Next year's science toy for us is a little robot that stays up on one wheel because there's a gyro spinning in it. Children of eight and up set it on a stretched cord, the rim of a cup or the table, and it creeps along and leans instead of falling over. It comes with a stand to start from. We sell it under our own brand and a contract factory builds it, so it has to go together the same way every time on an ordinary line. Plan on 100,000 a year. It's a cheap toy, and cost settles most arguments.

For the box it can be 105 mm long, 105 mm wide and 120 mm tall on its stand, and 220 g with cells and stand. It runs on AA cells at 3 V with a 1 W drive, and the gyro turns at 4,500 rpm. Parents will put rechargeables in too. It should be ready to let go 15 seconds after switching on, then creep at 4 to 10 cm/s. Cords and rims are 1 to 3 mm thick. Children will grab the wheel and the gyro while it runs, and that mustn't break it or catch a finger. The cells must change without tools, and I'd like a curious child to be able to take the frame apart by hand and put it back. It has to pass EN 71 and EN 62115.

The factory is a normal toy maker: moulding, printing, painting, sewing and packing in house, with local suppliers for castings, pressings, wire goods, turned parts, small electronics and catalogue motors and hardware.

# The design

**What keeps it up**

The robot is a top with a wheel for a tip. I allow 178 g without the stand, with the centre of mass about 61 mm over the wheel's bottom. A top stands while (Iω)² exceeds 4·m·g·h·J. With J at about 8e-4 kg m² round the contact, Iω must exceed √(4 × 0.178 × 9.81 × 0.061 × 8e-4) = 0.018 kg m²/s. A flywheel of 7.4e-5 kg m² gets there at about 2,400 rpm, so 4,500 rpm leaves a good margin.

The other load cases are a gripped wheel, a gripped flywheel, and a quick twist of the hand. Twisting at 3 rad/s with the rotor at 5,900 rpm gives 7.4e-5 × 618 × 3 = 0.137 N m, or about 3.4 N on each of two shaft seats 40 mm apart.

**Upright shaft, one motor**

The flywheel spins on a vertical axis over the wheel. With its axis across the robot, a sideways lean would steer the robot off the cord instead of swinging it slowly round.

One motor turns the flywheel directly and the wheel through gears. A second motor would need its own reduction, more wiring and another 17 g or so.

The two AA cells lie on either side of the motor, on an upper deck. On end, a 50.5 mm cell standing on that deck at 75.2 mm would reach 125.7 mm, over the 120 mm limit. Lying down they also balance each other.

Two decks, 16.6 mm apart, enclose the flywheel. Four posts join them, and a cage over the motor carries the eyes.

**Where the flywheel's mass goes**

A solid ABS disc of 81 by 11.3 mm weighs 61 g and has ½ × 0.061 × 0.0405² = 5.0e-5 kg m². It is also far too thick to mould well. I use a thin ABS drum with a die-cast zinc ring inside its wall. The ring is about 41 g at a mean radius of 37.4 mm: 0.041 × 0.0374² = 5.7e-5. Drum and closing disc bring the rotor to an estimated 7.4e-5 at about 59 g.

Six ribs centre the ring and key it, and the drum's wall stays 0.2 mm clear of it. The closing disc is drawn up by three screws whose bosses stop 0.15 mm short, so it springs against the ring and holds it still after balancing. Wells in the disc take balancing putty.

The drum is smooth outside. Its gaps to posts, guards and decks run from 0.8 to 3.8 mm, too narrow for a finger.

**Hanging the rotor**

The motor is a 130-size can of 1 W, with a 2 mm shaft long enough for flywheel and pinion. The drum is pressed up to a collar. The shaft line is located at its two ends: the motor's rear boss sits in the cage's cap with 0.06 mm of play, and the lower end runs in a greased acetal bush with 0.08 mm. The motor's cup is left 0.15 mm clear all round, because a third close seat would bind the shaft. The rotor hangs 0.5 mm over the bush's flange, which catches it in a fall.

**Getting from 4,500 rpm to a creep**

The stages are 12:32, 10:28, 12:34 and 13:62, together 101:1. At 4,500 rpm the wheel turns at 45 rpm, which is 57 mm/s at the groove's floor and 70 mm/s on the 30 mm rim.

A crown gear makes the right-angle turn. A worm would save a stage, but it pushes along a shaft that only hangs in the motor; a spur pinion doesn't care about its exact height.

All teeth are module 0.4, and the gears are moulded acetal. The exception is the crown pinion, in PA6, so that the clutch rubs two different plastics. The second and third gears run on pins held at one end: carried across, one pin would hit the crown gear's rim and the other the wheel's flange.

**When a child grips the wheel**

| Place | Needed | Available |
|---|---|---|
| Flywheel, running | 0.8 mN m (estimate) | 4.1 mN m at stall behind cells and fuse |
| Wheel, climbing | 15 mN m (estimate) | about 57 mN m at clutch slip |

Without a clutch, the motor's 4.1 mN m × 101 could put 410 mN m on a wheel whose teeth bear about 150, and the flywheel's 14 J would add to it. Three sprung fingers on the crown gear therefore grip a hexagon on its pinion and click over at about 1.5 mN m. The wheel then sees 1.5 × 37.8 = 57 mN m, or 4.6 N at its teeth; friction may spread that from 45 to 70 mN m.

**Wheel and stand**

The groove is 2.8 mm deep, with a 1 mm floor and a 4.6 mm mouth. A 1 mm cord lies on the floor; a 3 mm one wedges between the flanks with its middle still below the rim.

The stand is two rings joined by two flat frames. It carries the lower deck at 54 mm and leaves the wheel 13 mm off the table, so the robot spins up without hands.

**Opening it by hand**

Screws would need a tool at every joint. Instead, six identical keys hold the posts and the cage. Each passes its cross bar through a slot, climbs a ramp in a quarter turn and clicks. Four shorter keys close the gearbox and hang it from the lower deck.

Parting the decks draws the shaft out of the pinion, and a pressed pinion would take about 70 N to put back. This one slides on the shaft's flat by hand, and a shelf in the gearbox holds it up. The shelf is forked, so that the shaft's tip can drop between its prongs in a fall.

The cage comes off after two quarter turns. It has to come off for the cells, because its side rail leaves less than a cell's width above the tray's lip.

**How the pieces are made**

At 100,000 a year, injection moulding suits every plastic part except the die-cut eye labels. Structural parts are ABS with walls near 1.2 mm, drafted and arranged so that most need no slides; the wheel's groove and the eye backs' barbs do. The ring is used as cast, with bore and outside in the same die half so they stay concentric. Contacts are stamped brass, cell springs are coiled, and the gear pins are cold headed.

**Current path**

The cells are in series. A resettable fuse joins the front contacts; it holds 0.4 A at 23 °C against an estimated 0.3 A running. A stalled motor draws 1 to 1.2 A and trips it. It hangs 1.1 mm clear of deck and cover, since it gets hot.

Three 28 AWG leads run from plus contact to switch, switch to motor, and motor to minus contact. The two motor leads lie in forks on the deck. A 100 nF capacitor bridges the motor's tags.

**Putting it together**

1. Plug the stand together.
2. Press bush and guards into the lower deck.
3. Fit contacts, fuse, switch, motor and covers to the upper deck. Build and balance the rotor, and press it on.
4. Join the decks with four keys, turn the robot over and slide on the pinion.
5. Close the gearbox, hang it from two keys and turn the robot upright.
6. Snap in the cells, then fit the cage and its two keys.

**Check against the brief**

- Size: met, 94.9 by 92.6 by 107.8 mm on the stand, against 105 by 105 by 120.
- Mass: met on an estimate of 190 g against 220; to be weighed.
- 3 V and 1 W: 3 V met with two cells, 1 W not shown. With 0.8 mN m of drag the motor draws 0.08 + 0.8 / 3.66 = 0.3 A, under the 1 W / 3 V = 0.33 A allowed, but climbing adds 15 / 101 / 3.66 = 0.04 A. Drag has to be measured, and cut if too high. Running draw is 3 × 0.3 = 0.9 W on the level; the start takes 3.6 W, and still 2.5 W at 2,400 rpm. I have to ask the buyer whether the 1 W covers that.
- 4,500 rpm: met on fresh alkaline cells, at an estimated 5,900; not shown on rechargeables, as 0.7 mN m of drag would use up the 4% that an estimated 4,700 leaves. If it measures so, winding or drum must change. A winding for 6,700 rpm unloaded would reach only about 4,300 on rechargeables, so the motor is wound for 7,500, with 1.6 Ω and 3.66 mN m/A. At 2.4 V and 0.6 mN m of drag it draws 0.08 + 0.6 / 3.66 = 0.24 A. Motor, cells and fuse, together 2.5 Ω, take 0.6 V of that, and the other 1.8 V gives 1.8 / 0.00366 = 492 rad/s, or 4,700 rpm.
- Ready in 15 s: to be tested. I estimate 6 to 9 s to reach 2,400 rpm. The fuse has to hold through that start, which begins near 1.2 A, and in the heat under its cover; its trip curve has to be checked for both.
- Creep of 40 to 100 mm/s: not shown at the fast end. I estimate 60 mm/s on a cord with rechargeables, but 92 mm/s on a table with fresh alkalines; if that measures over 100, the reduction must grow.
- Cords and rims of 1 to 3 mm: the groove takes them. Grip is to be tested, as bare acetal is slippery and may skid on a slope; if so, the groove needs a rubber tyre.
- Grabbing wheel or gyro: to be tested. The clutch should slip by 70 of the teeth's 150 mN m, and the gap between wheel and gearbox, 4.7 mm, keeps fingers out.
- Cells without tools: met, by two quarter turns and a pull.
- Frame apart by hand: met. Ten quarter-turn keys hold cage, decks and gearbox, and the pinion slides off and on. Only the flywheel stays shut with screws. With the decks parted it can run bare, so it needs a cut-out, which isn't in the model yet.
- EN 71 and EN 62115: missed at the eye stalks, the rest to be tested. The stalks are the weak spot: 3 N at an eye already gives about 26 MPa at the root. ABS yields at about 40 MPa, or 3 × 40 / 26 = 4.6 N, so the stalks and the equally thin roof rods they spring from must be thicker, sized for a child's tug and a fall off the table, lest one snap to a sharp stub. A tug of 50 N would take a rod of 2.7 × ∛(50 / 4.6) = 6 mm, but the eye's front half, which holds the stalk, is only 4.2 mm deep. Eye joint, stalk and roof have to be worked out together, and the fall tried.
- 100,000 a year: met for moulding, at 400 a day over 250 days against 960 shots of 30 s in eight hours, if the long keys' mould has three cavities and the short keys' two. Assembly time is to be worked out.
- Same way every time: missed. Upper deck, gearbox and cage also fit back to front; one post's spigot, one of the gearbox's spigots and one of the cage's sockets must be made different, with their mates.
- Cost: not costed; to be done before release.

The model below still has the thin stalks and roof rods, has no cut-out, and can be put together back to front. I won't release it until all three are changed.

design.py (build123d, millimetres) builds the pieces and their assembly, and ends with product, the parts list, where each made piece names the folder of its shop programs. Its other words: bodies: what moves as one, the first standing still; joins: how the copies of a body hold; joints: a tree, each at 0 in the pose drawn; holds_by: the pair that keeps a setting, or hand, or load; stops: copies that meet at the end of a range; couples: gears, screws, belts and cables; springs: their two ends; cables: drawn only; order: each copy with the way it comes from, and how far; show: about six seconds of the product at work; yearly: how many are made in a year; spec: the ratings, loads, sizes and flows of such a product; drives: what moves each axis; balances: it walks, flies, swims or balances. Part 1 of 2:

FILE: design.py
"""Gyroscopic unicycle stunt robot on its stand. x is forward, y is the robot's left."""
from math import acos, atan2, cos, degrees, dist, hypot, pi, radians, sin, sqrt, tan

from build123d import *


# Mouldings
WALL = 1.2
DRAFT = 1
PLAY, RUN = 0.1, 0.08  # on the diameter of a pilot, and of a greased running bore
STEEL_TIGHT, THIN_TIGHT = 0.03, 0.02  # on the diameter of a pressed pin or shaft of 2, and of 1.5; of a knurl, at half its depth
CRUSH_W, CRUSH_TIGHT = 0.8, 0.06  # crush ribs
SNAP_SLOT, SNAP_PLAY, BARB_LAND, BARB_LEAD = 1.1, 0.04, 0.15, 0.8  # split pegs
BARB_L = PLAY + BARB_LAND + BARB_LEAD
LEAD_IN = 0.3
EDGE, SEAM_BREAK = 0.5, 0.15  # the decks' rounded edges, and the chamfers where their posts meet
MARK_D, MARK_DEPTH = 5.5, 0.1  # ejector marks
ARROW_L, ARROW_HEAD, ARROW_W, ARROW_SHAFT = 5, 2.4, 3.8, 1.6
DIP_R, DIP_DEPTH = 0.9, 0.3  # dimples in the guards and the cap

# Stand
STAND_H = 54
FRAME_Y, FOOT_X, HEAD_X = 26, 31, 26
RING_ROD, FRAME_ROD, BRACE_ROD = 4, 3.8, 3.6
NODE_D, NODE_H = 7, 5
NODE_PEG_D, NODE_PEG_L = 3.6, 3.6
BEAD_D, BEAD_H = 5, 1.2
HOOP_R, HOOP_Z = 5, 28.5
BRACE_LOW, BRACE_HIGH = 8.5, 45.5

# Decks
LOWER_Z, LOWER_TOP = STAND_H, 57.4
LOWER_UNDER, LOWER_WIDEST = LOWER_TOP - WALL, LOWER_TOP - EDGE
LOWER_R, LOWER_HALF = 44.8, 26.5
SEAM_Z = 64.5
UPPER_Z = 74
UPPER_TOP = UPPER_Z + WALL
UPPER_R, WING_R, WING_BLEND = 45.4, 37, 1
POST_X, POST_Y, POST_D = 39, 23, 8
EAR_X, EAR_Y, EAR_D, EAR_H, EAR_WEB = 34, 29, 6.8, 3.8, 4.6
SOCKET_X, SOCKET_Y, SOCKET_D, SOCKET_H = 44.2, 14.4, 6.5, 4
PEG_D, PEG_L = 2.8, 2.8
LOWER_MARK, UPPER_MARK, WING_MARKS_X, WING_MARK_Y = (36.5, 15.5), (37.7, 15.5), (8.3, -11), 31.9
LOWER_ARROW, UPPER_ARROW = 42.4, 44.4
SPIGOT_D, SPIGOT_H, LEDGE = 5.3, 1.5, 2.8
HUMP_D, HUMP_UNDER = 14, 58.9
HANGER_X, SCREW_PILOT = 23, 1.75
RIB, RIB_H, RIB_Y = 1, 2, 14

# Quarter-turn keys
KEY_D, KEY_RIM, KEY_H, KEY_TAB = 6.2, 1.3, 5.6, 1.6
KEY_STACK = UPPER_TOP - LOWER_Z
COLLAR_D, COLLAR_H, COLLAR_DRAFT, SHANK_D = 5.5, 9, 0.5, 2.8
TONGUE_L, TONGUE_W, TONGUE_Y, TONGUE_SLIT = 7, 1.6, 1.6, 1
NIB_D, NIB_Y, NIB_Z = 2, 1.95, -6.2  # the tongue gives 0.2 between the grooves: 0.8 N on the nib, 6 N mm on the tab
BAR_L, BAR_W, BAR_H, BAR_NOSE = 4.6, 1.4, 2.5, 0.2
KEYHOLE_PLAY = 0.25
RAMP, RAMP_SINK, RAMP_D = tan(radians(10)), 1, 5.1

# Trays for IEC R6 (AA) cells, and their contacts
CELL_D, CELL_L, CELL_Y, CELL_Z = 14.3, 50.3, 19.1, 82.9
TRAY_X, TRAY_W, TRAY_RIM, TRAY_TOP, TRAY_ROUND = 28.9, 18, 85.5, 89.5, 3.9
BAY_X, BAY_W = 27.4, 15
LIP_L, LIP_Z, LIP_TOP, LIP_GAP = 10, 86, 87, 13
CRADLE_X = 15
STRIP, PLATE_W, PLATE_H, PLATE_Z = 0.4, 14.7, 11.7, 76.2
TAG_W, TAG_Y, TAG_Z, TAG_HOLE = 2.2, 8, 79, 1
DIMPLE_D, DIMPLE_H = 2.1, 1  # its tip lies 0.55 behind the guides; an R6 button is 1 high at least
GROOVE, GUIDE_T, GUIDE_GAP = 0.8, 1.2, 11.4
PLATE_X = BAY_X - STRIP
BUTTON_X = PLATE_X - DIMPLE_H
SPRING_D, SPRING_WIRE, SPRING_COILS, SPRING_FREE = 5, 0.4, 3, 7.5
SPRING_L = PLATE_X + BUTTON_X - CELL_L

# Covers, the SS12D10 slide switch and the MF-R040 fuse
COVER_BACK, COVER_NOSE, COVER_SHOULDER, COVER_HALF, COVER_ROUND = TRAY_X + 0.2, 38.4, 35.2, 18.4, 3
FRONT_STEP_X, STEP_HALF, FRONT_COVER_H, SWITCH_COVER_H, COVER_EDGE = 25.2, 9.85, 6.4, 10.3, 1.7
SWITCH_STEP_X, STUD_X, STUD_Y, STUD_D, STUD_BOSS_D, STUD_BOSS_H = 22.2, 33.3, 10.5, 2.4, 4.6, 1.2
HOOK_Y, HOOK_W, HOOK_L, HOOK_SLIT, HOOK_BARB = 13.2, 4.6, 5.2, 1.5, 0.6
SWITCH_X, SWITCH_L, SWITCH_W, SWITCH_H, NEST_H = -33.2, 12.7, 6.4, 6.7, 2.5
KNOB, KNOB_L, SWITCH_TRAVEL, SWITCH_PITCH, SWITCH_PIN_L = 3.9, 5, 2.2, 4.7, 4
FUSE_X, FUSE_D, FUSE_H, FUSE_PITCH, LEG_D = 32.6, 7.4, 3, 5.1, 0.5
FUSE_Z = UPPER_TOP + (FRONT_COVER_H - WALL - FUSE_H) / 2  # midway between deck and cover, since it is hot when tripped
WIRE_D, WIRE_Y, CLIP_X, CLIP_D = 0.9, 5, -20.5, 1.6

# 130-size motor
MOTOR_D, MOTOR_FLATS, MOTOR_L = 20, 15, 25
PILOT_D, PILOT_H, BELL_D, BELL_H = 6.15, 1.6, 10, 2
SHAFT_D, SHAFT_L, STUB_L = 2, 19.6, 2.2
FLAT_X, FLAT_L, STOP_D, STOP_H = 0.7, 3, 4, 0.8  # the flat for the pinion, and the collar that the flywheel is pressed up to
ARMATURE_D, ARMATURE_L = 13, 12
TERMINAL_X, TERMINAL_Y, TERMINAL_Z = -9.6, 4.5, 23
CUP_TOP, COLUMN_X, COLUMN_Y, COLUMN_D = 85.7, 8.9, 7, 2.4
# The shaft is located at its ends only, by the cap and the bush; a third close seat in the cup would bind it.
MOTOR_PLAY, CUP_ROOM, BELL_PLAY = 0.2, 0.15, 0.06

# Cage
MAST_X, MAST_FOOT, CAP_TOP, CAP_Z = 14, 85.5, 102.2, 93.2
CAP_X, CAP_Y, CAP_R, CAP_WIDEST = 12, 9.7, 11.7, 100.5
CROWN_RING_D, CROWN_RING_BORE, CROWN_RING_TOP, CAP_DIP = 13.4, 11.3, 104, (8, 6.5)
MAST_LEDGE = CAP_TOP - KEY_STACK  # one key fits posts and masts
RAIL_Z, RAIL_ROD, RAIL_Y, CORNER_X, CORNER_Y = 96.6, 2.8, 15.6, 29.2, 10
LEG_ROD, KNEE_D, KNEE_Z = 3.2, 3.5, 79.2
ARCH_X, ARCH_Y, ARCH_TOP, ARCH_ROD = 12.7, 14.6, 101.8, 2.6
STALK_ROD, STALK_BEND = 2.6, 18.6

# Eyes
EYE_X, EYE_Y, EYE_Z, EYE_D, EYE_FLAT = 24.9, 26.2, 98.4, 14.7, 4.2
LABEL_D, LABEL_T = 11.6, 0.15
STALK_X = EYE_X + STALK_ROD / 2
PADDLE_Y, PADDLE_W, PADDLE_H = 3.9, 1.8, 5.4  # from the eye's middle
EYE_HOLE, EYE_BARB, EYE_PEG_ROOT, EYE_CATCH, EYE_BOSS_D = 3.3, 0.35, -4.5, EYE_FLAT - BARB_L - 0.1, 5.9

# Guards
GUARD_ROD, GUARD_POST, GUARD_BAR, GUARD_BAR_ANGLE = 3.2, 3.8, 3, 14
GUARD_R = hypot(EAR_X, EAR_Y)
GUARD_Z, GUARD_H = LOWER_Z + EAR_H, UPPER_Z - LOWER_Z - EAR_H - 2 * PLAY
GUARD_INSET, GUARD_PEG_D = 2, 3.1

# Flywheel
FLY_D, FLY_Z, FLY_H, FLY_DISH_R, FLY_DISH = 81, 61.2, 11.3, 38.6, 0.4
HUB_D, HUB_Z, HUB_PAD_D, PRESS_BORE = 6, 63.2, 11, SHAFT_D - STEEL_TIGHT
RING_D, RING_BORE, RING_H, RING_LEAN, RING_TIGHT = 78.1, 71.2, 8.2, tan(radians(2)), 0.08
RING_KEY_W, RING_KEY_H, FLY_RIBS, FLY_RIB, FLY_RIB_H = 1.4, 1.8, 6, 1.1, 5.5
RING_Z = FLY_Z + FLY_H - FLY_DISH - WALL - RING_H
DISC_D, DISC_BORE, DISC_Z = 77.8, 24, RING_Z - WALL
ROTOR_SCREWS, ROTOR_SCREW_R, ROTOR_BOSS_D = 3, 30.5, 4.6
DISC_DRAW = 0.15  # the bosses stop this short, so that the screws spring the disc against the ring
WELL_D, WELL_H = 5.6, 2.1  # wells for the screws' heads and for balancing putty
BUSH_D, BUSH_L, FLANGE_D, FLANGE_H = 4, 3, 5.6, 0.8
BUSH_TOP = HUMP_UNDER + BUSH_L

# Gear train. Heights are measured from the middle plane toward the robot's right.
MODULE, PRESSURE, SHIFT, BACKLASH = 0.4, 20, 0.3, 0.05
PINION_TEETH, CROWN_TEETH, CROWN_PINION = 12, 32, 10
SECOND_TEETH, SECOND_PINION, THIRD_TEETH, THIRD_PINION = 28, 12, 34, 13
WHEEL_TEETH = 62
CROWN_IN, CROWN_OUT, CROWN_RIM_R, CROWN_DISH, CROWN_BACKLASH = 6.15, 7.1, 7.2, 0.3, 0.12
PINION_L, PINION_PLAY = 3.1, 0.05  # it slides on the shaft's flat by hand
SHELF_X, SHELF_W, SHELF_T = 2, 1.2, 1  # the prongs that hold it up; the shaft's tip can drop between them
# Slip clutch: three fingers of the crown gear lie on a hexagon of its pinion, and ride 0.25 out over its corners.
# It slips at 1.5 N mm, 45 to 70 at the wheel, which needs 15 to climb and whose teeth bear 150.
HEX_AF, HEX_L, SLEEVE_D, SHOULDER_D, SHOULDER_H = 3.2, 2.4, 3.9, 5.4, 0.8
FINGERS, FINGER_W, FINGER_T, PAD_L, PAD_TIGHT = 3, 2, 0.9, 1.4, 0.04
OUTER_LAYER, INNER_LAYER = (7.4, 8.8), (5.7, 7)
SECOND_END, THIRD_END, CROWN_END, END_PLAY = 5.3, 3.45, -4.5, 0.15
RIGHT_PLAY, LEFT_PLAY = 0.05, 0.25  # of the crown gear and the wheel; the pinion thrusts the crown gear to the right
PIN_D, PIN_L, PIN_HEAD_D, PIN_HEAD_H, PIN_HEAD_ROUND = 2, 7, 2.6, 0.5, 0.2
SECOND_PIN_AT, THIRD_PIN_AT = SECOND_END - END_PLAY, THIRD_END + PIN_HEAD_H
CROWN_PIN_D, CROWN_PIN_L, CROWN_PIN_AT = 1.5, 18, -6.8  # ISO 2338
AXLE_D, AXLE_L, AXLE_AT = 2, 16, -7.8  # ISO 2338
WHEEL_Z, CROWN_Z, THIRD_LEAN = 28, 51, 22

# Wheel
WHEEL_D, WHEEL_HALF, GROOVE_R, GROOVE_FLAT, FLANGE_LAND = 30, 3, 12.2, 1, 0.7
WHEEL_GEAR_TOP, RIM_R, DISH_R, WHEEL_HUB_D = 5.2, 10.8, 13, 4.6
SPOKES, SPOKE_W, SPOKE_RIB_H, WINDOW_IN, WINDOW_OUT = 6, 3.4, 3.6, 4.6, 9.6
EJECTOR_R, WHEEL_PAD_D = 10.1, 1.8
GATE_PAD_R, WHEEL_LEFT = 2.9, -4.5

# Gearbox shells
FORK_RIGHT, FORK_LEFT, FORK_T = 5.5, 5, 1.5
FORK_TIP_R, FORK_SHOULDER, BOX_X = 4.1, (15, 40.5), 17.5
LOCK_X, LOCK_Z, LOCK_LEFT = 16.5, 45, 6.8
LOW_LOBE_R, LOW_LOBE, HIGH_LOBE_R, HIGH_LOBE = 8.9, 8.6, 9.4, 10.4
LOBE_TAIL, LOBE_TAIL_R = (-5, 50), 4.4
BOSS_D, AXLE_BOSS, FORK_RIB = 4.4, 9.2, 8.2
THRUST_D = 3  # of the pad that the crown pinion runs on
DOWEL_PLAY, FUNNEL = 0.05, 0.5  # of the dowels' seats in the left shell
FOOT_W, FOOT_H, SCREW_HOLE = 9, 3.7, 2.4
SHORT_STACK, SHELL_TOP = HIGH_LOBE + LOCK_LEFT, LOWER_UNDER - 0.1
# The gearbox hangs by two tubes under the lower deck, sized so that the short key fits them too
HANGER_TOP, HANGER_L = LOWER_UNDER + LEDGE, SHORT_STACK - LEDGE
HANGER_Z = LOWER_UNDER - HANGER_L

UP = (Align.CENTER, Align.CENTER, Align.MIN)
DOWN = (Align.CENTER, Align.CENTER, Align.MAX)
SLOPE = tan(radians(DRAFT))


def four(x, y):
    """The four places that mirror each other about both middle planes."""
    return [(x, y), (-x, y), (-x, -y), (x, -y)]


def polar(radius, angle, centre=(0, 0)):
    return centre[0] + radius * cos(radians(angle)), centre[1] + radius * sin(radians(angle))


def bearing(a, b):
    return degrees(atan2(b[1] - a[1], b[0] - a[0]))


def pitch_r(teeth):
    return MODULE * teeth / 2


def level(z):
    return Plane.XY.offset(z)


# The axes of the train, as (x, z)
WHEEL_AT, CROWN_AT = (0, WHEEL_Z), (0, CROWN_Z)
THIRD_AT = polar(pitch_r(THIRD_PINION + WHEEL_TEETH), 90 + THIRD_LEAN, WHEEL_AT)
FIRST_SPAN, SECOND_SPAN, BASE_SPAN = pitch_r(CROWN_PINION + SECOND_TEETH), pitch_r(SECOND_PINION + THIRD_TEETH), dist(CROWN_AT, THIRD_AT)
SECOND_AT = polar(FIRST_SPAN, bearing(CROWN_AT, THIRD_AT) + degrees(acos((FIRST_SPAN**2 + BASE_SPAN**2 - SECOND_SPAN**2) / (2 * FIRST_SPAN * BASE_SPAN))), CROWN_AT)
CROWN_ROOT = pitch_r(PINION_TEETH) + MODULE * (SHIFT + 1.2)
CROWN_BACK = CROWN_ROOT + WALL
REDUCTION = CROWN_TEETH / PINION_TEETH * SECOND_TEETH / CROWN_PINION * THIRD_TEETH / SECOND_PINION * WHEEL_TEETH / THIRD_PINION


# Features that several pieces share

def rod(start, end, d):
    """A round rod between two points."""
    way = Vector(end) - Vector(start)
    with Locations(Plane(start, z_dir=way)):
        Cylinder(d / 2, way.length, align=UP)


def bent_rod(start, middle, end, d):
    """A round rod along the arc through three points."""
    path = Edge.make_three_point_arc(start, middle, end)
    seam = path.normal() + (Vector(start) - path.arc_center).normalized()
    with BuildSketch(Plane(start, x_dir=seam, z_dir=path % 0)) as section:
        Circle(d / 2)
    sweep(section.sketch, path)


def boss(places, d, start, end, mode=Mode.ADD, draft=DRAFT):
    """Round bosses or cored holes along z, d across at start and drafted toward end."""
    far = d / 2 - abs(end - start) * tan(radians(draft))
    with Locations(*[Location((x, y, start), (0 if end > start else 180, 0, 0)) for x, y in places]):
        if draft:
            Cone(d / 2, far, abs(end - start), align=UP, mode=mode)
        else:
            Cylinder(d / 2, abs(end - start), align=UP, mode=mode)


def seat(places, d, mouth, floor, lead=LEAD_IN):
    """Straight holes along z, with a lead-in at the mouth."""
    boss(places, d, mouth, floor, Mode.SUBTRACT, draft=0)
    boss(places, d + 2 * lead, mouth, mouth + (lead if floor > mouth else -lead), Mode.SUBTRACT, draft=45)


def peg(places, d, root, tip):
    """Straight pegs along z, with a chamfered tip."""
    shoulder = tip - (LEAD_IN if tip > root else -LEAD_IN)
    boss(places, d, root, shoulder, draft=0)
    boss(places, d, shoulder, tip, draft=45)


def block(places, length, width, start, end, mode=Mode.ADD, draft=DRAFT):
    """Rectangular ribs or pockets along z, of that size at start and drafted toward end."""
    with BuildSketch(level(start)) as plan:
        with Locations(*places):
            Rectangle(length, width)
    extrude(plan.sketch, end - start, taper=draft, mode=mode)


def keyhole(places, start, end):
    """The hole that lets a key's shank and cross bar through; the bar passes along x."""
    boss(places, SHANK_D + KEYHOLE_PLAY, start, end, Mode.SUBTRACT, draft=0)
    block(places, BAR_L + KEYHOLE_PLAY, BAR_W + KEYHOLE_PLAY, start, end, Mode.SUBTRACT, draft=0)


def ramps(places, face, tip=0):
    """Two tracks sunk in the underside of a keyhole's ledge, or in its top with tip = 180, for a key from below. Turned clockwise, the cross bar climbs a ramp, comes onto a land and meets a wall at the quarter turn."""
    r, land = RAMP_D / 2, BAR_W / 2
    with BuildPart() as half:
        with BuildSketch(Plane.XZ):
            wall = land + PLAY / 2
            Polygon((-r, 0), (wall, 0), (wall, RAMP_SINK), (-land, RAMP_SINK), (-r, RAMP_SINK + (r - land) * RAMP), align=None)
        extrude(amount=-r)
        Cylinder(r - 0.01, LEDGE, align=UP, mode=Mode.INTERSECT)
    with Locations(*[Location((x, y, face), (tip, 0, turn)) for x, y in places for turn in (0, 180)]):
        add(half.part, mode=Mode.SUBTRACT)


def ribbed_peg(d, root, tip, ribs):
    """A peg on the z axis that clears a hole of d, and grips it with crush ribs."""
    peg(CENTRE, d - 2 * PLAY, root, tip)
    with BuildPart() as crush:
        peg(CENTRE, d + CRUSH_TIGHT, root, tip)
        with BuildSketch(level(root)):
            with PolarLocations(d / 2, ribs):
                Rectangle(d / 2, CRUSH_W)
        extrude(amount=tip - root, mode=Mode.INTERSECT)
    add(crush.part)


def ribbed_seat(places, d, mouth, floor):
    """Holes, open upward, that clear a peg of d and grip it with four crush ribs."""
    with BuildPart() as room:
        boss(CENTRE, d + 2 * PLAY, mouth, floor, draft=0.5)
        for length, width in ((2 * d, CRUSH_W), (CRUSH_W, 2 * d)):
            block(CENTRE, length, width, mouth, floor, Mode.SUBTRACT, draft=0)
        boss(CENTRE, d - CRUSH_TIGHT, mouth, floor, draft=0)
        boss(CENTRE, d + 3 * PLAY, mouth, mouth - 2 * LEAD_IN, draft=25)
    with Locations(*places):
        add(room.part, mode=Mode.SUBTRACT)


def snap_peg(places, hole, root, catch, barb):
    """Split pegs along z, whose two barbs have a 30 degree lead and spring out just behind a step at catch."""
    way, d = 1 if catch > root else -1, hole - SNAP_PLAY
    back, crest, tip = (catch + way * length for length in (PLAY, PLAY + BARB_LAND, BARB_L))
    barbs = [(x + side * barb, y) for x, y in places for side in (1, -1)]
    boss(places, d, root, back, draft=0)
    boss(barbs, d, back, crest, draft=0)
    boss(barbs, d, crest, tip, draft=30)
    block(places, SNAP_SLOT, hole + 1.6, tip, root, Mode.SUBTRACT, draft=0.5)


def snap_hole(places, hole, mouth, catch, far, barb):
    """Holes for split pegs, widened behind the step that the barbs catch."""
    boss(places, hole, catch, mouth, Mode.SUBTRACT, draft=-0.5)
    boss(places, hole + 2 * barb + 1.5 * PLAY, catch, far, Mode.SUBTRACT, draft=-DRAFT)


def spigot_seat(places, mouth, floor):
    """A straight seat for a spigot, and the drafted bore behind it."""
    step = mouth + (SPIGOT_H if floor > mouth else -SPIGOT_H)
    seat(places, COLLAR_D, mouth, step)
    boss(places, COLLAR_D, step, floor, Mode.SUBTRACT)


def collar_seat(places, mouth, floor):
    """The bore for a key's collar, with the grooves that its nib clicks into when locked. Its mouth is left square for the head to bear on."""
    boss(places, COLLAR_D, mouth, floor, Mode.SUBTRACT, draft=COLLAR_DRAFT)
    boss([(x, y + side * NIB_Y) for x, y in places for side in (1, -1)], NIB_D + 1.4 * PLAY, mouth, mouth - TONGUE_L - LEAD_IN, Mode.SUBTRACT, draft=COLLAR_DRAFT)


def arrow(tip, z):
    """The shallow arrow that marks a deck's front."""
    neck = tip - ARROW_HEAD
    side = (neck, ARROW_W / 2), (neck, ARROW_SHAFT / 2), (tip - ARROW_L, ARROW_SHAFT / 2)
    with BuildSketch(level(z)) as outline:
        Polygon((tip, 0), *side, *[(x, -y) for x, y in side[::-1]], align=None)
    extrude(outline.sketch, -MARK_DEPTH, mode=Mode.SUBTRACT)


def turned(points, mode=Mode.ADD, rounds=()):
    """A (radius, z) outline revolved about z; rounds are (corner, radius)."""
    with BuildSketch(Plane.XZ) as section:
        Polygon(*points, align=None)
        for corner, radius in rounds:
            fillet(section.vertices().sort_by_distance((*corner, 0))[0], radius)
    revolve(section.sketch, Axis.Z, mode=mode)


def involute(angle):
    return tan(angle) - angle


def half_tooth(teeth, shift, radius):
    """Half the angle that an involute tooth takes at this radius, in radians."""
    base = pitch_r(teeth) * cos(radians(PRESSURE))
    thick = MODULE * (pi / 2 + 2 * shift * tan(radians(PRESSURE))) - BACKLASH
    return thick / (2 * pitch_r(teeth)) + involute(radians(PRESSURE)) - involute(acos(min(base / radius, 1)))


def spur(teeth, start, end):
    """Involute spur teeth along z, one of them on +x. Pinions are shifted out and topped, wheels shifted in."""
    shift, addendum = (SHIFT, 0.9) if teeth < 17 else (-SHIFT, 1)
    tip, root = pitch_r(teeth) + MODULE * (shift + addendum), pitch_r(teeth) + MODULE * (shift - 1.25)
    radii = root, pitch_r(teeth), tip
    rise, fall = ([polar(r, side * degrees(half_tooth(teeth, shift, r))) for r in radii] for side in (-1, 1))
    with BuildSketch() as tooth:
        with BuildLine():
            ThreePointArc(*rise)
            ThreePointArc(*fall)
            Line(rise[2], fall[2])
            Polyline(fall[0], (root - MODULE, 0), rise[0])
        make_face()
    with BuildSketch(level(start)) as outline:
        Circle(root + 0.01)
        with PolarLocations(0, teeth):
            add(tooth.sketch)
    extrude(outline.sketch, end - start, dir=(0, 0, 1))


def meshed(driver_at, driver_teeth, driver_angle, at, teeth):
    """The angle at which a gear's gaps meet its driver's teeth."""
    line = bearing(driver_at, at)
    return line + 180 + 180 / teeth - (driver_angle - line) * driver_teeth / teeth


# Stand

def stand_ring(node_x):
    with BuildPart() as ring:
        with Locations((0, 0, NODE_H / 2)):
            Torus(hypot(node_x, FRAME_Y), RING_ROD / 2)
        with BuildPart() as nodes:
            for z in (0, NODE_H):
                boss(four(node_x, FRAME_Y), NODE_D, NODE_H / 2, z)
            rims = nodes.edges().filter_by(GeomType.CIRCLE).group_by(Axis.Z)
            fillet(rims[0] + rims[-1], 0.4)
        ribbed_seat(four(node_x, FRAME_Y), NODE_PEG_D, NODE_H, WALL)
    return ring.part


def make_base_ring():
    return stand_ring(FOOT_X)


def make_top_ring():
    return stand_ring(HEAD_X)


def make_stand_frame():
    low, high = NODE_H + BEAD_H / 2, STAND_H - NODE_H - BEAD_H / 2
    with BuildPart() as frame:
        with Locations(Location((0, 0, HOOP_Z), (90, 0, 0))):
            Torus(HOOP_R, FRAME_ROD / 2)
        for side in (1, -1):
            rod((side * FOOT_X, 0, low), (side * HEAD_X, 0, high), FRAME_ROD)
            for z in (BRACE_LOW, BRACE_HIGH):
                end = side * (FOOT_X + (HEAD_X - FOOT_X) * (z - low) / (high - low)), z
                x, height = polar(HOOP_R, bearing((0, HOOP_Z), end), (0, HOOP_Z))
                rod((x, 0, height), (end[0], 0, z), BRACE_ROD)
            with BuildPart() as beads:
                with Locations((side * FOOT_X, 0, low), (side * HEAD_X, 0, high)):
                    Cylinder(BEAD_D / 2, BEAD_H)
                fillet(beads.edges().filter_by(GeomType.CIRCLE), 0.4)
            peg([(side * FOOT_X, 0)], NODE_PEG_D, NODE_H, NODE_H - NODE_PEG_L)
            peg([(side * HEAD_X, 0)], NODE_PEG_D, STAND_H - NODE_H, STAND_H - NODE_H + NODE_PEG_L)
    return frame.part


# Decks

POSTS, EARS, SOCKETS = four(POST_X, POST_Y), four(EAR_X, EAR_Y), four(SOCKET_X, SOCKET_Y)
MASTS, HANGERS = [(MAST_X, 0), (-MAST_X, 0)], [(HANGER_X, 0), (-HANGER_X, 0)]
BAYS, CENTRE = [(0, CELL_Y), (0, -CELL_Y)], [(0, 0)]


def deck_plan(z, radius, half):
    """A band with round ends."""
    with BuildSketch(level(z)) as plan:
        Circle(radius)
        Rectangle(2 * radius + 2, 2 * half, mode=Mode.INTERSECT)
    return plan.sketch


def ear_webs(z):
    """The webs that tie each ear to its post."""
    with BuildSketch(level(z)) as webs:
        for ear, post in zip(EARS, POSTS):
            with Locations(((ear[0] + post[0]) / 2, (ear[1] + post[1]) / 2)):
                Rectangle(dist(ear, post), EAR_WEB, rotation=bearing(ear, post))
    return webs.sketch


def half_posts(root):
    """A deck's halves of the four posts, chamfered at the seam."""
    neck = SEAM_Z + (SEAM_BREAK if root > SEAM_Z else -SEAM_BREAK)
    boss(POSTS, POST_D, root, neck)
    boss(POSTS, POST_D - 2 * abs(neck - root) * SLOPE, neck, SEAM_Z, draft=45)


def make_lower_deck():
    with BuildPart() as deck:
        # Tray, open below, with the ears and their webs
        extrude(deck_plan(LOWER_TOP, LOWER_R, LOWER_HALF), LOWER_Z - LOWER_TOP, taper=DRAFT)
        fillet(deck.edges().group_by(Axis.Z)[-1], EDGE)
        extrude(deck_plan(LOWER_Z, LOWER_R - WALL, LOWER_HALF - WALL), LOWER_UNDER - LOWER_Z, taper=3 * DRAFT, mode=Mode.SUBTRACT)
        block([(0, RIB_Y), (0, -RIB_Y)], 2 * sqrt(LOWER_R**2 - RIB_Y**2) - WALL, RIB, LOWER_UNDER, LOWER_UNDER - RIB_H)
        extrude(ear_webs(LOWER_WIDEST), LOWER_Z - LOWER_WIDEST, taper=DRAFT)
        with BuildPart() as ears:
            for z in (LOWER_Z, GUARD_Z):
                boss(EARS, EAR_D, LOWER_WIDEST, z)
            fillet(ears.edges().group_by(Axis.Z)[-1], EDGE)
        ribbed_seat(EARS, GUARD_PEG_D, GUARD_Z, LOWER_Z)  # they hold the guards upright
        # Posts
        boss(POSTS, POST_D, LOWER_WIDEST, LOWER_Z)
        half_posts(LOWER_WIDEST)
        spigot_seat(POSTS, SEAM_Z, LOWER_Z + LEDGE)
        keyhole(POSTS, LOWER_Z, LOWER_Z + LEDGE)
        ramps(POSTS, LOWER_Z)
        # Hump over the pinion and crown gear, with the seat of the bush
        boss(CENTRE, HUMP_D + 2 * WALL, LOWER_TOP, HUMP_UNDER + WALL)
        boss(CENTRE, HUMP_D + 2 * PLAY, LOWER_UNDER, HUMP_UNDER, Mode.SUBTRACT, draft=3 * DRAFT)
        boss(CENTRE, BUSH_D + 2.4 * WALL, HUMP_UNDER + WALL, BUSH_TOP)
        seat(CENTRE, BUSH_D, BUSH_TOP, HUMP_UNDER)
        # Spigots that pilot the gearbox, and the keyholes that it hangs from
        peg(HANGERS, COLLAR_D - PLAY, LOWER_UNDER, LOWER_UNDER - SPIGOT_H)
        boss(HANGERS, POST_D, LOWER_TOP, HANGER_TOP)
        keyhole(HANGERS, LOWER_UNDER - SPIGOT_H, HANGER_TOP)
        block(HANGERS, POST_D, BAR_W + KEYHOLE_PLAY, LOWER_UNDER - SPIGOT_H, LOWER_UNDER, Mode.SUBTRACT, draft=0)
        ramps(HANGERS, HANGER_TOP, tip=180)
        boss(four(*LOWER_MARK), MARK_D, LOWER_TOP, LOWER_TOP - MARK_DEPTH, Mode.SUBTRACT)
        arrow(LOWER_ARROW, LOWER_TOP)
    return deck.part


def lip_windows():
    """The rooms under the cell lips, which the mould reaches through the floor."""
    with BuildPart() as windows:
        for y in (CELL_Y, -CELL_Y):
            for side in (1, -1):
                for z, length, width, reach in ((UPPER_Z, LIP_L + 1.6, 3, 0.4), (LIP_Z, LIP_L + 0.3, 2.1, 0.2)):
                    with BuildSketch(level(z)):
                        with Locations((0, y + side * (BAY_W / 2 + reach - width / 2))):
                            Rectangle(length, width)
                loft()
    return windows.part


def hook_windows():
    """Windows in the plate for the covers' hooks, which catch under the trays' end walls."""
    with BuildPart() as windows:
        block(four(COVER_BACK + HOOK_BARB - 0.1, HOOK_Y), WALL + 2 * HOOK_BARB + 0.2, HOOK_W + 0.6, UPPER_Z, UPPER_TOP + PLAY / 2, draft=2)
    return windows.part


def motor_plan(z, room):
    """The motor's flat-sided outline, with this much room round it."""
    with BuildSketch(level(z)) as plan:
        Circle(MOTOR_D / 2 + room)
        Rectangle(MOTOR_FLATS + 2 * room, 2 * MOTOR_D, mode=Mode.INTERSECT)
    return plan.sketch


def make_upper_deck():
    windows, flare = lip_windows(), (CUP_TOP - UPPER_TOP) * SLOPE
    with BuildPart() as deck:
        # Cell trays with tall, rounded end walls
        block(BAYS, 2 * TRAY_X, TRAY_W, UPPER_TOP, TRAY_TOP)
        fillet(deck.edges().filter_by(Axis.X).group_by(Axis.Z)[-1], TRAY_ROUND)
        block(BAYS, 2 * (BAY_X + (TRAY_TOP - UPPER_TOP) * SLOPE), TRAY_W + 2, TRAY_TOP, TRAY_RIM, Mode.SUBTRACT)
        # Motor cup and the cage's masts
        extrude(motor_plan(UPPER_TOP, WALL + 0.3), CUP_TOP - UPPER_TOP, taper=DRAFT)
        boss([(COLUMN_X, COLUMN_Y), (COLUMN_X, -COLUMN_Y)], COLUMN_D, UPPER_TOP, CUP_TOP, draft=0.5)
        boss(MASTS, POST_D, UPPER_TOP, MAST_FOOT)
        block(CENTRE, 2 * MAST_X, 2 * WALL, UPPER_TOP, MAST_FOOT - 0.5)
        extrude(motor_plan(CUP_TOP, CUP_ROOM + flare), UPPER_TOP - CUP_TOP, taper=DRAFT, mode=Mode.SUBTRACT)
        block(BAYS, 2 * (BAY_X + flare), BAY_W + 2 * flare, CUP_TOP, UPPER_TOP, Mode.SUBTRACT)
        # Plate with its wings
        with BuildPart() as band:
            extrude(deck_plan(UPPER_Z, UPPER_R, CELL_Y + TRAY_W / 2), WALL)
            fillet(band.edges().group_by(Axis.Z)[-1].filter_by(GeomType.CIRCLE), EDGE)
        for places, d in ((CENTRE, 2 * WING_R), (POSTS, POST_D)):
            with BuildPart() as discs:
                boss(places, d, UPPER_Z, UPPER_TOP, draft=0)
                fillet(discs.edges().group_by(Axis.Z)[-1], EDGE - PLAY)
        extrude(ear_webs(UPPER_Z), WALL)
        boss(CENTRE, PILOT_D + 2 * CUP_ROOM, UPPER_Z, UPPER_TOP, Mode.SUBTRACT, draft=0)
        with BuildSketch(Plane.YZ) as blends:
            for side in (1, -1):
                foot = side * (CELL_Y + TRAY_W / 2 - WING_BLEND * SLOPE)
                with Locations((foot + side * WING_BLEND / 2, UPPER_TOP + WING_BLEND / 2)):
                    Rectangle(WING_BLEND + 0.02, WING_BLEND)
                with Locations((foot + side * WING_BLEND, UPPER_TOP + WING_BLEND)):
                    Circle(WING_BLEND - 0.01, mode=Mode.SUBTRACT)
        extrude(blends.sketch, sqrt(WING_R**2 - (CELL_Y + TRAY_W / 2 + WING_BLEND) ** 2) - 2 * EDGE, both=True)
        # Cradles for the cells; sills, guides and slits for the contacts, and ledges under their tags
        block(four(CRADLE_X, CELL_Y), RIB, BAY_W + 1, UPPER_TOP, CELL_Z - CELL_D / 2)
        block(four(BAY_X - 0.4, CELL_Y), 1.4, BAY_W + 1, UPPER_TOP, PLATE_Z - PLAY)
        block(four(BAY_X - STRIP / 2, TAG_Y + 0.6), RIB + 0.1, 3.8, UPPER_TOP, TAG_Z - TAG_W / 2)
        for side in (1, -1):
            block(four(BAY_X - GROOVE - GUIDE_T / 2 + 0.1, CELL_Y + side * (BAY_W + GUIDE_GAP + 1) / 4), GUIDE_T, (BAY_W - GUIDE_GAP + 1) / 2, UPPER_TOP, TRAY_RIM - 0.5, draft=0.5)
        block(four(BAY_X - GROOVE / 2 + 0.1, CELL_Y - TRAY_W / 2), GROOVE + 0.3, 3.6, TRAY_RIM, TAG_Z - TAG_W / 2, Mode.SUBTRACT)
        # Lips that snap over the cells
        with BuildSketch(Plane.YZ) as lips:
            wall, nose = BAY_W / 2, LIP_GAP / 2
            outline = (wall, TRAY_RIM), (wall + 1.3, TRAY_RIM), (wall + 1.1, LIP_TOP - 0.3), (wall + 0.8, LIP_TOP), (nose + 0.5, LIP_TOP), (nose, LIP_Z + 0.2), (nose, LIP_Z), (wall, LIP_Z)
            for y, side in ((y, side) for y in (CELL_Y, -CELL_Y) for side in (1, -1)):
                Polygon(*[(y + side * across, z) for across, z in outline[::side]], align=None)
        extrude(lips.sketch, LIP_L / 2, both=True)
        add(windows, mode=Mode.SUBTRACT)
        # Keyholes in the masts
        boss(MASTS, COLLAR_D, UPPER_Z, MAST_LEDGE, Mode.SUBTRACT)
        boss(MASTS, COLLAR_D, MAST_FOOT, MAST_LEDGE + LEDGE, Mode.SUBTRACT)
        keyhole(MASTS, MAST_LEDGE, MAST_LEDGE + LEDGE)
        ramps(MASTS, MAST_LEDGE)
        # Posts with their spigots
        half_posts(UPPER_Z)
        peg(POSTS, SPIGOT_D, SEAM_Z, SEAM_Z - SPIGOT_H)
        collar_seat(POSTS, UPPER_TOP, SEAM_Z + WALL)
        keyhole(POSTS, SEAM_Z - SPIGOT_H, SEAM_Z + WALL)
        block(POSTS, POST_D, BAR_W + KEYHOLE_PLAY, SEAM_Z - SPIGOT_H, SEAM_Z, Mode.SUBTRACT, draft=0)
        # Ears for the guards, sockets for the cage
        for places, d, height in ((EARS, EAR_D, EAR_H), (SOCKETS, SOCKET_D, SOCKET_H)):
            with BuildPart() as ears:
                boss(places, d, UPPER_Z, UPPER_Z + height)
                fillet(ears.edges().group_by(Axis.Z)[-1], 0.4)
        seat(EARS, GUARD_PEG_D + 2 * PLAY, UPPER_Z, UPPER_Z + EAR_H)
        seat(SOCKETS, PEG_D + PLAY, UPPER_Z + SOCKET_H, UPPER_Z + SOCKET_H - PEG_L - 0.2, lead=PLAY)
        # Nest of the switch, sockets and windows for the covers, and forks that the leads are laid in
        block([(SWITCH_X + 0.6, side * (SWITCH_L / 2 + 0.3)) for side in (1, -1)], SWITCH_W + 1.2, 2.4, UPPER_TOP, UPPER_TOP + NEST_H)
        block([(SWITCH_X, 0)], SWITCH_W + 3 * PLAY, SWITCH_L + 3 * PLAY, UPPER_TOP + NEST_H, UPPER_TOP, Mode.SUBTRACT)
        boss(four(STUD_X, STUD_Y), STUD_BOSS_D, UPPER_TOP, UPPER_TOP + STUD_BOSS_H)
        seat(four(STUD_X, STUD_Y), STUD_D + PLAY, UPPER_TOP + STUD_BOSS_H, UPPER_Z)
        add(hook_windows(), mode=Mode.SUBTRACT)
        boss([(CLIP_X, y + side * (WIRE_D + CLIP_D + PLAY) / 2) for y in (WIRE_Y, -WIRE_Y) for side in (1, -1)], CLIP_D, UPPER_TOP, UPPER_TOP + NEST_H)
        marks = four(*UPPER_MARK) + [(x, y) for x in WING_MARKS_X for y in (WING_MARK_Y, -WING_MARK_Y)]
        boss(marks, MARK_D, UPPER_TOP, UPPER_TOP - MARK_DEPTH, Mode.SUBTRACT)
        arrow(UPPER_ARROW, UPPER_TOP)
    return deck.part


def key(stack):
    """A quarter-turn key, locked: tab and cross bar lie along y, and the head bears on z = 0."""
    grip, half = stack - RAMP_SINK, BAR_W / 2
    with BuildPart() as body:
        with BuildSketch(Plane.XZ) as section:
            Rectangle(KEY_D + 1, KEY_RIM, align=(Align.CENTER, Align.MIN))
            Rectangle(KEY_TAB, KEY_H, align=(Align.CENTER, Align.MIN))
            fillet([v for v in section.vertices() if abs(v.X) < KEY_TAB and abs(v.Y - KEY_RIM) < 0.01], 1.4)
            fillet(section.vertices().group_by(Axis.Y)[-1], 0.4)
        extrude(amount=KEY_D, both=True)
        turned([(0, 0), (KEY_D / 2, 0), (KEY_D / 2, KEY_H + 0.1), (0, KEY_H + 0.1)], Mode.INTERSECT, [((KEY_D / 2, KEY_H + 0.1), 0.9)])
        # The collar turns freely in its bore. A tongue cut from its side carries the detent's nib
        boss(CENTRE, COLLAR_D - PLAY, 0, LEAD_IN - COLLAR_H, draft=COLLAR_DRAFT)
        boss(CENTRE, COLLAR_D - 3 * PLAY, LEAD_IN - COLLAR_H, -COLLAR_H, draft=45)
        with Locations((0, NIB_Y, NIB_Z)):
            Sphere(NIB_D / 2)
        with BuildPart(mode=Mode.SUBTRACT):
            block([(0, TONGUE_Y - TONGUE_SLIT + KEY_D / 2)], KEY_D, KEY_D, 0, -TONGUE_L - TONGUE_SLIT, draft=0)
            block([(0, TONGUE_Y + KEY_D / 2)], TONGUE_W, KEY_D, 0, -TONGUE_L, Mode.SUBTRACT, draft=0)
        peg(CENTRE, SHANK_D, -COLLAR_H, -grip - BAR_H)
        # The cross bar lies flat on its lands; its upper edges are chamfered
        with BuildSketch(Plane.XZ):
            top = (half, -grip - BAR_NOSE), (half - BAR_NOSE, -grip)
            Polygon((-half, -grip - BAR_H), (half, -grip - BAR_H), *top, *[(-x, z) for x, z in top[::-1]], align=None)
        extrude(amount=BAR_L / 2, both=True)
    return body.part


def make_long_key():
    return key(KEY_STACK)


def make_short_key():
    return key(SHORT_STACK)


def make_guard():
    """The left guard; its origin is on the flywheel's axis, level with the lower ears."""
    ends = [(EAR_X, EAR_Y), (-EAR_X, EAR_Y)]
    rails = GUARD_INSET, GUARD_H - GUARD_INSET
    with BuildPart() as guard:
        boss(ends, GUARD_POST, 0, GUARD_H, draft=0)
        for z in rails:
            bent_rod((*ends[0], z), (0, GUARD_R, z), (*ends[1], z), GUARD_ROD)
        boss([polar(GUARD_R, 90 + side * GUARD_BAR_ANGLE) for side in (1, -1)], GUARD_BAR, *rails, draft=0)
        peg(ends, GUARD_PEG_D, 0, 0.1 - EAR_H)
        peg(ends, GUARD_PEG_D, GUARD_H, GUARD_H + EAR_H - 0.1)
        # Gussets fill the nooks where the rails leave the posts
        with BuildSketch(*[level(z) for z in rails]):
            nook = EAR_X - GUARD_POST / 2
            for side in (1, -1):
                Polygon(*[(side * x, y) for x, y in ((nook, EAR_Y), (EAR_X, EAR_Y), (nook, sqrt(GUARD_R**2 - nook**2)))][::side], align=None)
        extrude(amount=GUARD_ROD / 2 - 0.03, both=True)
        with Locations(*[(x, y + GUARD_POST / 2 + DIP_R - DIP_DEPTH, z) for x, y in ends for z in rails]):
            Sphere(DIP_R, mode=Mode.SUBTRACT)
    return guard.part


# Covers

def cover_plan(z, inset):
    with BuildSketch(level(z)) as plan:
        with BuildLine():
            front = ThreePointArc((COVER_SHOULDER - inset, inset - COVER_HALF), (COVER_NOSE - inset, 0), (COVER_SHOULDER - inset, COVER_HALF - inset))
            Polyline(front @ 1, (COVER_BACK + inset, COVER_HALF - inset), (COVER_BACK + inset, inset - COVER_HALF), front @ 0)
        make_face()
        fillet(plan.vertices().group_by(Axis.X)[-1], COVER_ROUND - inset)
    return plan.sketch


def contact_way(height, step_x, mode):
    """The passage under a cover's step, open to both trays."""
    block([((step_x + COVER_BACK + WALL + 2) / 2, 0)], COVER_BACK + 2 - step_x - WALL, 2 * STEP_HALF + 1.4, 0, height - WALL, mode, draft=3)


def hook_slits(mode):
    """Slits that free the two halves of a cover's back wall to spring."""
    block([(COVER_BACK + WALL / 2, side * (HOOK_Y + (HOOK_W + HOOK_SLIT) / 2 + 0.1)) for side in (1, -1)], 2 * WALL, HOOK_SLIT, 0, HOOK_L - 0.05, mode, draft=3)


def cover_notches(mode):
    """Notches for the switch's knob and the motor's leads."""
    block([(COVER_NOSE - WALL / 2, 0)], 2 * WALL, KNOB + SWITCH_TRAVEL + 1.2, 0, (SWITCH_H + KNOB) / 2 + 0.3, mode, draft=3)
    block([(SWITCH_STEP_X + WALL / 2, y) for y in (WIRE_Y, -WIRE_Y)], 2 * WALL, 3, 0, 2.5, mode, draft=3)


def cover(height, step_x):
    """A cover that lies before the trays, with a step between them over the contacts' tags."""
    with BuildPart() as shell:
        loft([cover_plan(z, z * SLOPE) for z in (0, height)])
        top = shell.edges().group_by(Axis.Z)[-1]
        fillet(top.sort_by(Axis.X)[1:], COVER_EDGE)
        block([((step_x + COVER_BACK + 2) / 2, 0)], COVER_BACK + 2 - step_x, 2 * STEP_HALF, 0, height)
        with BuildPart(mode=Mode.SUBTRACT) as room:
            loft([cover_plan(z, WALL + z * SLOPE) for z in (0, height - WALL)])
            fillet(room.edges().group_by(Axis.Z)[-1].sort_by(Axis.X)[1:], COVER_EDGE - WALL)
        contact_way(height, step_x, Mode.SUBTRACT)
        # Two pegs locate it, and a hook on each half of the back wall holds it until it is pushed back from below
        studs = [(STUD_X, STUD_Y), (STUD_X, -STUD_Y)]
        boss(studs, STUD_D + 0.5, STUD_BOSS_H + 0.3, height - WALL, draft=-DRAFT)
        peg(studs, STUD_D, STUD_BOSS_H + 0.3, 0.2 - WALL)
        hook_slits(Mode.SUBTRACT)
        with BuildSketch(*[Plane.XZ.offset(y) for y in (HOOK_Y, -HOOK_Y)]):
            hook = (WALL, 0), (-HOOK_BARB, 0), (-HOOK_BARB, -0.1), (0, 0.1 - WALL), (WALL - 0.05, 0.1 - WALL)
            Polygon(*[(COVER_BACK + x, z) for x, z in hook], align=None)
        extrude(amount=HOOK_W / 2, both=True)
    return shell.part


def make_front_cover():
    return cover(FRONT_COVER_H, FRONT_STEP_X)


def make_switch_cover():
    shell, ceiling = cover(SWITCH_COVER_H, SWITCH_STEP_X), SWITCH_COVER_H - WALL
    with BuildPart() as part:
        add(shell)
        # Ribs hold the switch and both tags down
        block([(-SWITCH_X, 0)], RIB + 0.1, SWITCH_L - 2, ceiling, SWITCH_H + 2 * PLAY)
        block([(BAY_X - STRIP / 2, side * TAG_Y) for side in (1, -1)], WALL + 0.2, 3.4, ceiling, TAG_Z + TAG_W / 2 + 2 * PLAY - UPPER_TOP)
        cover_notches(Mode.SUBTRACT)
    return part.part


# Cage and eyes

def cap_plan(z, inset):
    with BuildSketch(level(z)) as plan:
        RectangleRounded(2 * (CAP_X - inset), 2 * (CAP_Y - inset), 1.6 - inset)
        Circle(CAP_R - inset)
    return plan.sketch


def stalk(side):
    """An eye stalk's arc, from where it runs straight into the eye to the roof's corner."""
    return Edge.make_tangent_arc((STALK_X, side * STALK_BEND, EYE_Z), (0, -side, 0), (CORNER_X, side * CORNER_Y, RAIL_Z))

def make_cage():
    with BuildPart() as cage:
        # Roof frame
        for side in (1, -1):
            bent_rod((CORNER_X, side * CORNER_Y, RAIL_Z), (0, side * RAIL_Y, RAIL_Z), (-CORNER_X, side * CORNER_Y, RAIL_Z), RAIL_ROD)
            rod((side * CORNER_X, -CORNER_Y, RAIL_Z), (side * CORNER_X, CORNER_Y, RAIL_Z), RAIL_ROD + 0.1)
            bent_rod((side * ARCH_X, -ARCH_Y, RAIL_Z), (side * ARCH_X, 0, ARCH_TOP), (side * ARCH_X, ARCH_Y, RAIL_Z), ARCH_ROD)
        # Legs; each springs 0.1 at 0.3 N to meet its socket, so the pegs can fit closely and centre the cap
        for corner, socket in zip(four(CORNER_X, CORNER_Y), SOCKETS):
            with Locations((*corner, RAIL_Z)):
                Sphere(LEG_ROD / 2 + 0.1)
            rod((*corner, RAIL_Z), (*socket, KNEE_Z), LEG_ROD)
            with Locations((*socket, KNEE_Z)):
                Sphere(KNEE_D / 2 + 0.05)
        boss(SOCKETS, KNEE_D, KNEE_Z, UPPER_Z + SOCKET_H)
        peg(SOCKETS, PEG_D, UPPER_Z + SOCKET_H, UPPER_Z + SOCKET_H - PEG_L)
        # Eye stalks; each ends in a paddle inside its eye
        for side in (1, -1):
            bend, middle, root = (tuple(stalk(side) @ share) for share in (0, 0.5, 1))
            bent_rod(root, middle, bend, STALK_ROD + 0.1)
            with Locations(bend):
                Sphere(STALK_ROD / 2 + 0.1)
            rod(bend, (STALK_X, side * (EYE_Y - PADDLE_Y), EYE_Z), STALK_ROD - 0.1)
            with Locations((STALK_X, side * (EYE_Y - PADDLE_Y), EYE_Z)):
                Box(STALK_ROD, PADDLE_W, PADDLE_H)
        # Motor cap
        with BuildPart() as cap:
            for z in (CAP_Z, CAP_TOP):
                extrude(cap_plan(CAP_WIDEST, 0), z - CAP_WIDEST, taper=DRAFT)
            fillet(cap.edges().group_by(Axis.Z)[-1], 0.5)
        extrude(cap_plan(CAP_Z, WALL), CAP_TOP - WALL - CAP_Z, taper=DRAFT, mode=Mode.SUBTRACT)
        boss(CENTRE, CROWN_RING_D, UPPER_TOP + MOTOR_L + MOTOR_PLAY, CROWN_RING_TOP, draft=0)
        seat(CENTRE, BELL_D + BELL_PLAY, UPPER_TOP + MOTOR_L + MOTOR_PLAY, CROWN_RING_TOP, lead=0.5)
        boss(CENTRE, CROWN_RING_BORE, CROWN_RING_TOP, CAP_TOP, Mode.SUBTRACT)
        with Locations((*CAP_DIP, CAP_TOP + DIP_R - DIP_DEPTH)):
            Sphere(DIP_R, mode=Mode.SUBTRACT)
        # Masts for the keys
        for z in (MAST_FOOT, CAP_TOP):
            boss(MASTS, POST_D, CAP_TOP - WALL, z)
        boss(MASTS, KEY_D + 1, CAP_TOP + 2, CAP_TOP, Mode.SUBTRACT, draft=5)
        collar_seat(MASTS, CAP_TOP, MAST_FOOT)
    return cage.part


# An eye's z looks forward from its seam, and its stalk enters along +y.
EYE_R = EYE_D / 2
EYE_ROOM = EYE_R - WALL


def stalk_notch(length):
    """The notch in an eye's front that the stalk lies in; the eye's back closes it."""
    with BuildSketch(Plane.XZ.offset(-EYE_BOSS_D / 2 - 0.5)) as section:
        Trapezoid(STALK_ROD + 0.2, STALK_ROD, 86, align=(Align.CENTER, Align.MIN))
        fillet(section.vertices().group_by(Axis.Y)[-1], STALK_ROD / 2 - 0.2)
    with BuildPart() as notch:
        extrude(section.sketch, -length)
    return notch.part


def make_eye_front():
    notch = stalk_notch(EYE_R)
    with BuildPart() as eye:
        Sphere(EYE_R, arc_size1=0, align=UP)
        split(bisect_by=level(EYE_FLAT), keep=Keep.BOTTOM)
        fillet(eye.edges().group_by(Axis.Z)[-1], 0.5)
        with BuildPart(mode=Mode.SUBTRACT):
            Sphere(EYE_ROOM, arc_size1=0, align=UP)
            split(bisect_by=level(STALK_ROD + 0.1), keep=Keep.BOTTOM)
        boss(CENTRE, EYE_BOSS_D, STALK_ROD + 0.1, 0)
        snap_hole(CENTRE, EYE_HOLE, 0, EYE_CATCH, EYE_FLAT, EYE_BARB)  # under the label
        add(notch, mode=Mode.SUBTRACT)
    return eye.part


def make_eye_back():
    with BuildPart() as eye:
        Sphere(EYE_R, arc_size2=0, align=DOWN)
        Sphere(EYE_ROOM, arc_size2=0, align=DOWN, mode=Mode.SUBTRACT)
        # Ring rib behind the paddle, and the split peg
        with BuildPart():
            boss(CENTRE, 2 * PADDLE_Y + RIB, 0, -EYE_R, draft=-DRAFT)
            boss(CENTRE, 2 * PADDLE_Y - RIB, 0, -EYE_R, Mode.SUBTRACT)
            boss(CENTRE, EYE_HOLE + 2 * EYE_BARB + 0.1, 0, -EYE_R, draft=-DRAFT)
            Sphere(EYE_R - WALL / 2, mode=Mode.INTERSECT)
        snap_peg(CENTRE, EYE_HOLE, EYE_PEG_ROOT, EYE_CATCH, EYE_BARB)
    return eye.part


def make_eye_label():
    with BuildPart() as label:
        Cylinder(LABEL_D / 2, LABEL_T, align=UP)
    return label.part


# Flywheel

def ring_notches():
    """The notches in the ring's top that key it to the drum."""
    with BuildPart() as notches:
        with BuildSketch(level(RING_H - RING_KEY_H)):
            with PolarLocations((RING_BORE + RING_D) / 4, FLY_RIBS):
                Rectangle((RING_D - RING_BORE) / 2 + 1.2, RING_KEY_W)
        extrude(amount=RING_KEY_H + 0.6, taper=-4)
    return notches.part


def make_inertia_ring():
    """Zinc ring, used as cast; z = 0 is its wide face."""
    outer, inner, notches = RING_D / 2, RING_BORE / 2, ring_notches()
    with BuildPart() as ring:
        corners = (outer - RING_H * SLOPE, RING_H), (inner + RING_H * RING_LEAN, RING_H)
        turned([(inner, 0), (outer, 0), *corners], rounds=[(corner, 0.4) for corner in corners])
        add(notches, mode=Mode.SUBTRACT)
    return ring.part


ROTOR_SCREWS_AT = [polar(ROTOR_SCREW_R, 360 * k / ROTOR_SCREWS) for k in range(ROTOR_SCREWS)]


def make_flywheel_drum():
    """z = 0 is the drum's open lower edge. The ring is centred on the ribs' ends, and stands clear of the wall."""
    outer, web = FLY_D / 2, FLY_H - FLY_DISH - WALL
    brim, inside = (outer - FLY_H * SLOPE, FLY_H), outer - WALL
    with BuildPart() as rib:
        for depth in (0, FLY_RIB_H):
            end = (RING_BORE + RING_TIGHT) / 2 + (RING_H - depth) * RING_LEAN
            with BuildSketch(level(web - depth)):
                with Locations((HUB_D / 3, 0)):
                    Rectangle(end - HUB_D / 3, FLY_RIB - 2 * depth * SLOPE, align=(Align.MIN, Align.CENTER))
        loft()
        block([((RING_BORE + RING_D) / 4, 0)], (RING_D - RING_BORE) / 2 + WALL, FLY_RIB, web, web - RING_KEY_H + 0.3)
    with BuildPart() as drum:
        turned([(0, FLY_H - FLY_DISH), (0, web), (inside - web * SLOPE, web), (inside, 0), (outer, 0), brim,
                (FLY_DISH_R + FLY_DISH, FLY_H), (FLY_DISH_R, FLY_H - FLY_DISH)], rounds=[(brim, 1)])
        # Ribs that end in keys, screw bosses and hub
        with PolarLocations(0, FLY_RIBS):
            add(rib.part)
        foot = DISC_Z + WELL_H + WALL + DISC_DRAW - FLY_Z
        boss(ROTOR_SCREWS_AT, ROTOR_BOSS_D, web, foot)
        seat(ROTOR_SCREWS_AT, SCREW_PILOT, foot, web)
        boss(CENTRE, HUB_D, web, HUB_Z - FLY_Z)
        boss(CENTRE, HUB_PAD_D, FLY_H - FLY_DISH, FLY_H, draft=45)
        seat(CENTRE, PRESS_BORE, FLY_H, HUB_Z - FLY_Z)
    return drum.part


def make_closing_disc():
    """Clamps the ring in the drum and shuts the ribs off from the air. Six wells between the screws take balancing putty."""
    wells = ROTOR_SCREWS_AT + [polar(ROTOR_SCREW_R, 360 * (k + 0.5) / FLY_RIBS) for k in range(FLY_RIBS)]
    with BuildPart() as disc:
        boss(CENTRE, DISC_D, 0, WALL, draft=3)
        boss(CENTRE, DISC_BORE, WALL, 0, Mode.SUBTRACT, draft=3)
        boss(wells, WELL_D + 2 * WALL, WALL, WELL_H + WALL)
        boss(wells, WELL_D, 0, WELL_H, Mode.SUBTRACT)
        boss(ROTOR_SCREWS_AT, SCREW_HOLE, WELL_H, WELL_H + WALL, Mode.SUBTRACT, draft=0)
    return disc.part


def make_bush():
    """Guides the motor shaft's lower end. The flywheel hangs on the motor, 0.5 over this flange, which catches it in a fall."""
    with BuildPart() as bush:
        Cylinder(FLANGE_D / 2, FLANGE_H, align=UP)
        ribbed_peg(BUSH_D, 0, -BUSH_L, 6)
        seat(CENTRE, SHAFT_D + RUN, FLANGE_H, -BUSH_L, lead=FUNNEL)
    return bush.part


# Gear train. The z of each gear and shell points to the robot's right, from the middle plane.

def make_pinion():
    """Slides on the shaft's flat, between the bush and the left shell's shelf; z = 0 is level with the shaft's tip."""
    with BuildPart() as pinion:
        spur(PINION_TEETH, 0, PINION_L)
        seat(CENTRE, SHAFT_D + PINION_PLAY, PINION_L, 0)
        block([(FLAT_X + PINION_PLAY / 2 + SHAFT_D / 8, 0)], SHAFT_D / 4, SHAFT_D, 0, PINION_L - 2 * LEAD_IN, draft=0)
    return pinion.part


def crown_section(radius):
    """A crown tooth where it crosses this radius: the rack that rolls on the pinion there."""
    rolling = radius * PINION_TEETH / CROWN_TEETH
    lean = tan(acos(pitch_r(PINION_TEETH) * cos(radians(PRESSURE)) / rolling))
    half = pi * radius / CROWN_TEETH - rolling * half_tooth(PINION_TEETH, SHIFT, rolling) - CROWN_BACKLASH / 2
    tip, root = pitch_r(PINION_TEETH) + MODULE * (SHIFT - 0.85), CROWN_ROOT
    with BuildSketch(Plane.YZ.offset(radius)) as section:
        Polygon(*[(side * min(half + (z - rolling) * lean, pi * radius / CROWN_TEETH - 0.12), z) for side, z in ((-1, tip), (1, tip), (1, root), (-1, root))], align=None)
    return section.sketch


def make_crown_gear():
    """Rides on its pinion's sleeve, and drives it through the pads of three sprung fingers."""
    sections, bore, web = [crown_section(r) for r in (CROWN_IN, CROWN_OUT)], SLEEVE_D + RUN, CROWN_ROOT + CROWN_DISH
    with BuildPart() as tooth:
        loft(sections, ruled=True)
    with BuildPart() as finger:
        boss(CENTRE, bore + 2 * FINGER_T + PLAY, web, CROWN_END, draft=0.5)
        boss(CENTRE, bore, web, CROWN_END + PAD_L, Mode.SUBTRACT, draft=0)
        block([((HEX_AF - PAD_TIGHT) / 2 + bore / 2, 0)], bore, FINGER_W + PLAY, web, CROWN_END, Mode.INTERSECT, draft=0)
    with BuildPart() as gear:
        boss(CENTRE, 2 * CROWN_RIM_R, CROWN_ROOT, CROWN_BACK, draft=0)
        boss(CENTRE, 2 * CROWN_IN - PLAY, CROWN_ROOT, web, Mode.SUBTRACT, draft=45)
        with PolarLocations(0, CROWN_TEETH, start_angle=180 / CROWN_TEETH):
            add(tooth.part)
        with PolarLocations(0, FINGERS):
            add(finger.part)
        seat(CENTRE, bore, CROWN_BACK, web, lead=PLAY)
    return gear.part


def make_crown_pinion():
    """Pinion, shoulder and sleeve; the sleeve ends in the clutch's hexagon."""
    neck = CROWN_END + HEX_L
    with BuildPart() as gear:
        with BuildSketch(level(CROWN_END)):
            RegularPolygon(HEX_AF / 2, 6, major_radius=False, rotation=30)
        extrude(amount=HEX_L)
        boss(CENTRE, HEX_AF - PLAY, CROWN_END, neck, Mode.INTERSECT, draft=-30)
        boss(CENTRE, SLEEVE_D, CROWN_BACK, neck, draft=0.5)
        boss(CENTRE, SHOULDER_D, CROWN_BACK, CROWN_BACK + SHOULDER_H, draft=0)
        spur(CROWN_PINION, CROWN_BACK + SHOULDER_H, OUTER_LAYER[1])
        seat(CENTRE, CROWN_PIN_D + RUN, OUTER_LAYER[1], CROWN_END)
    return gear.part
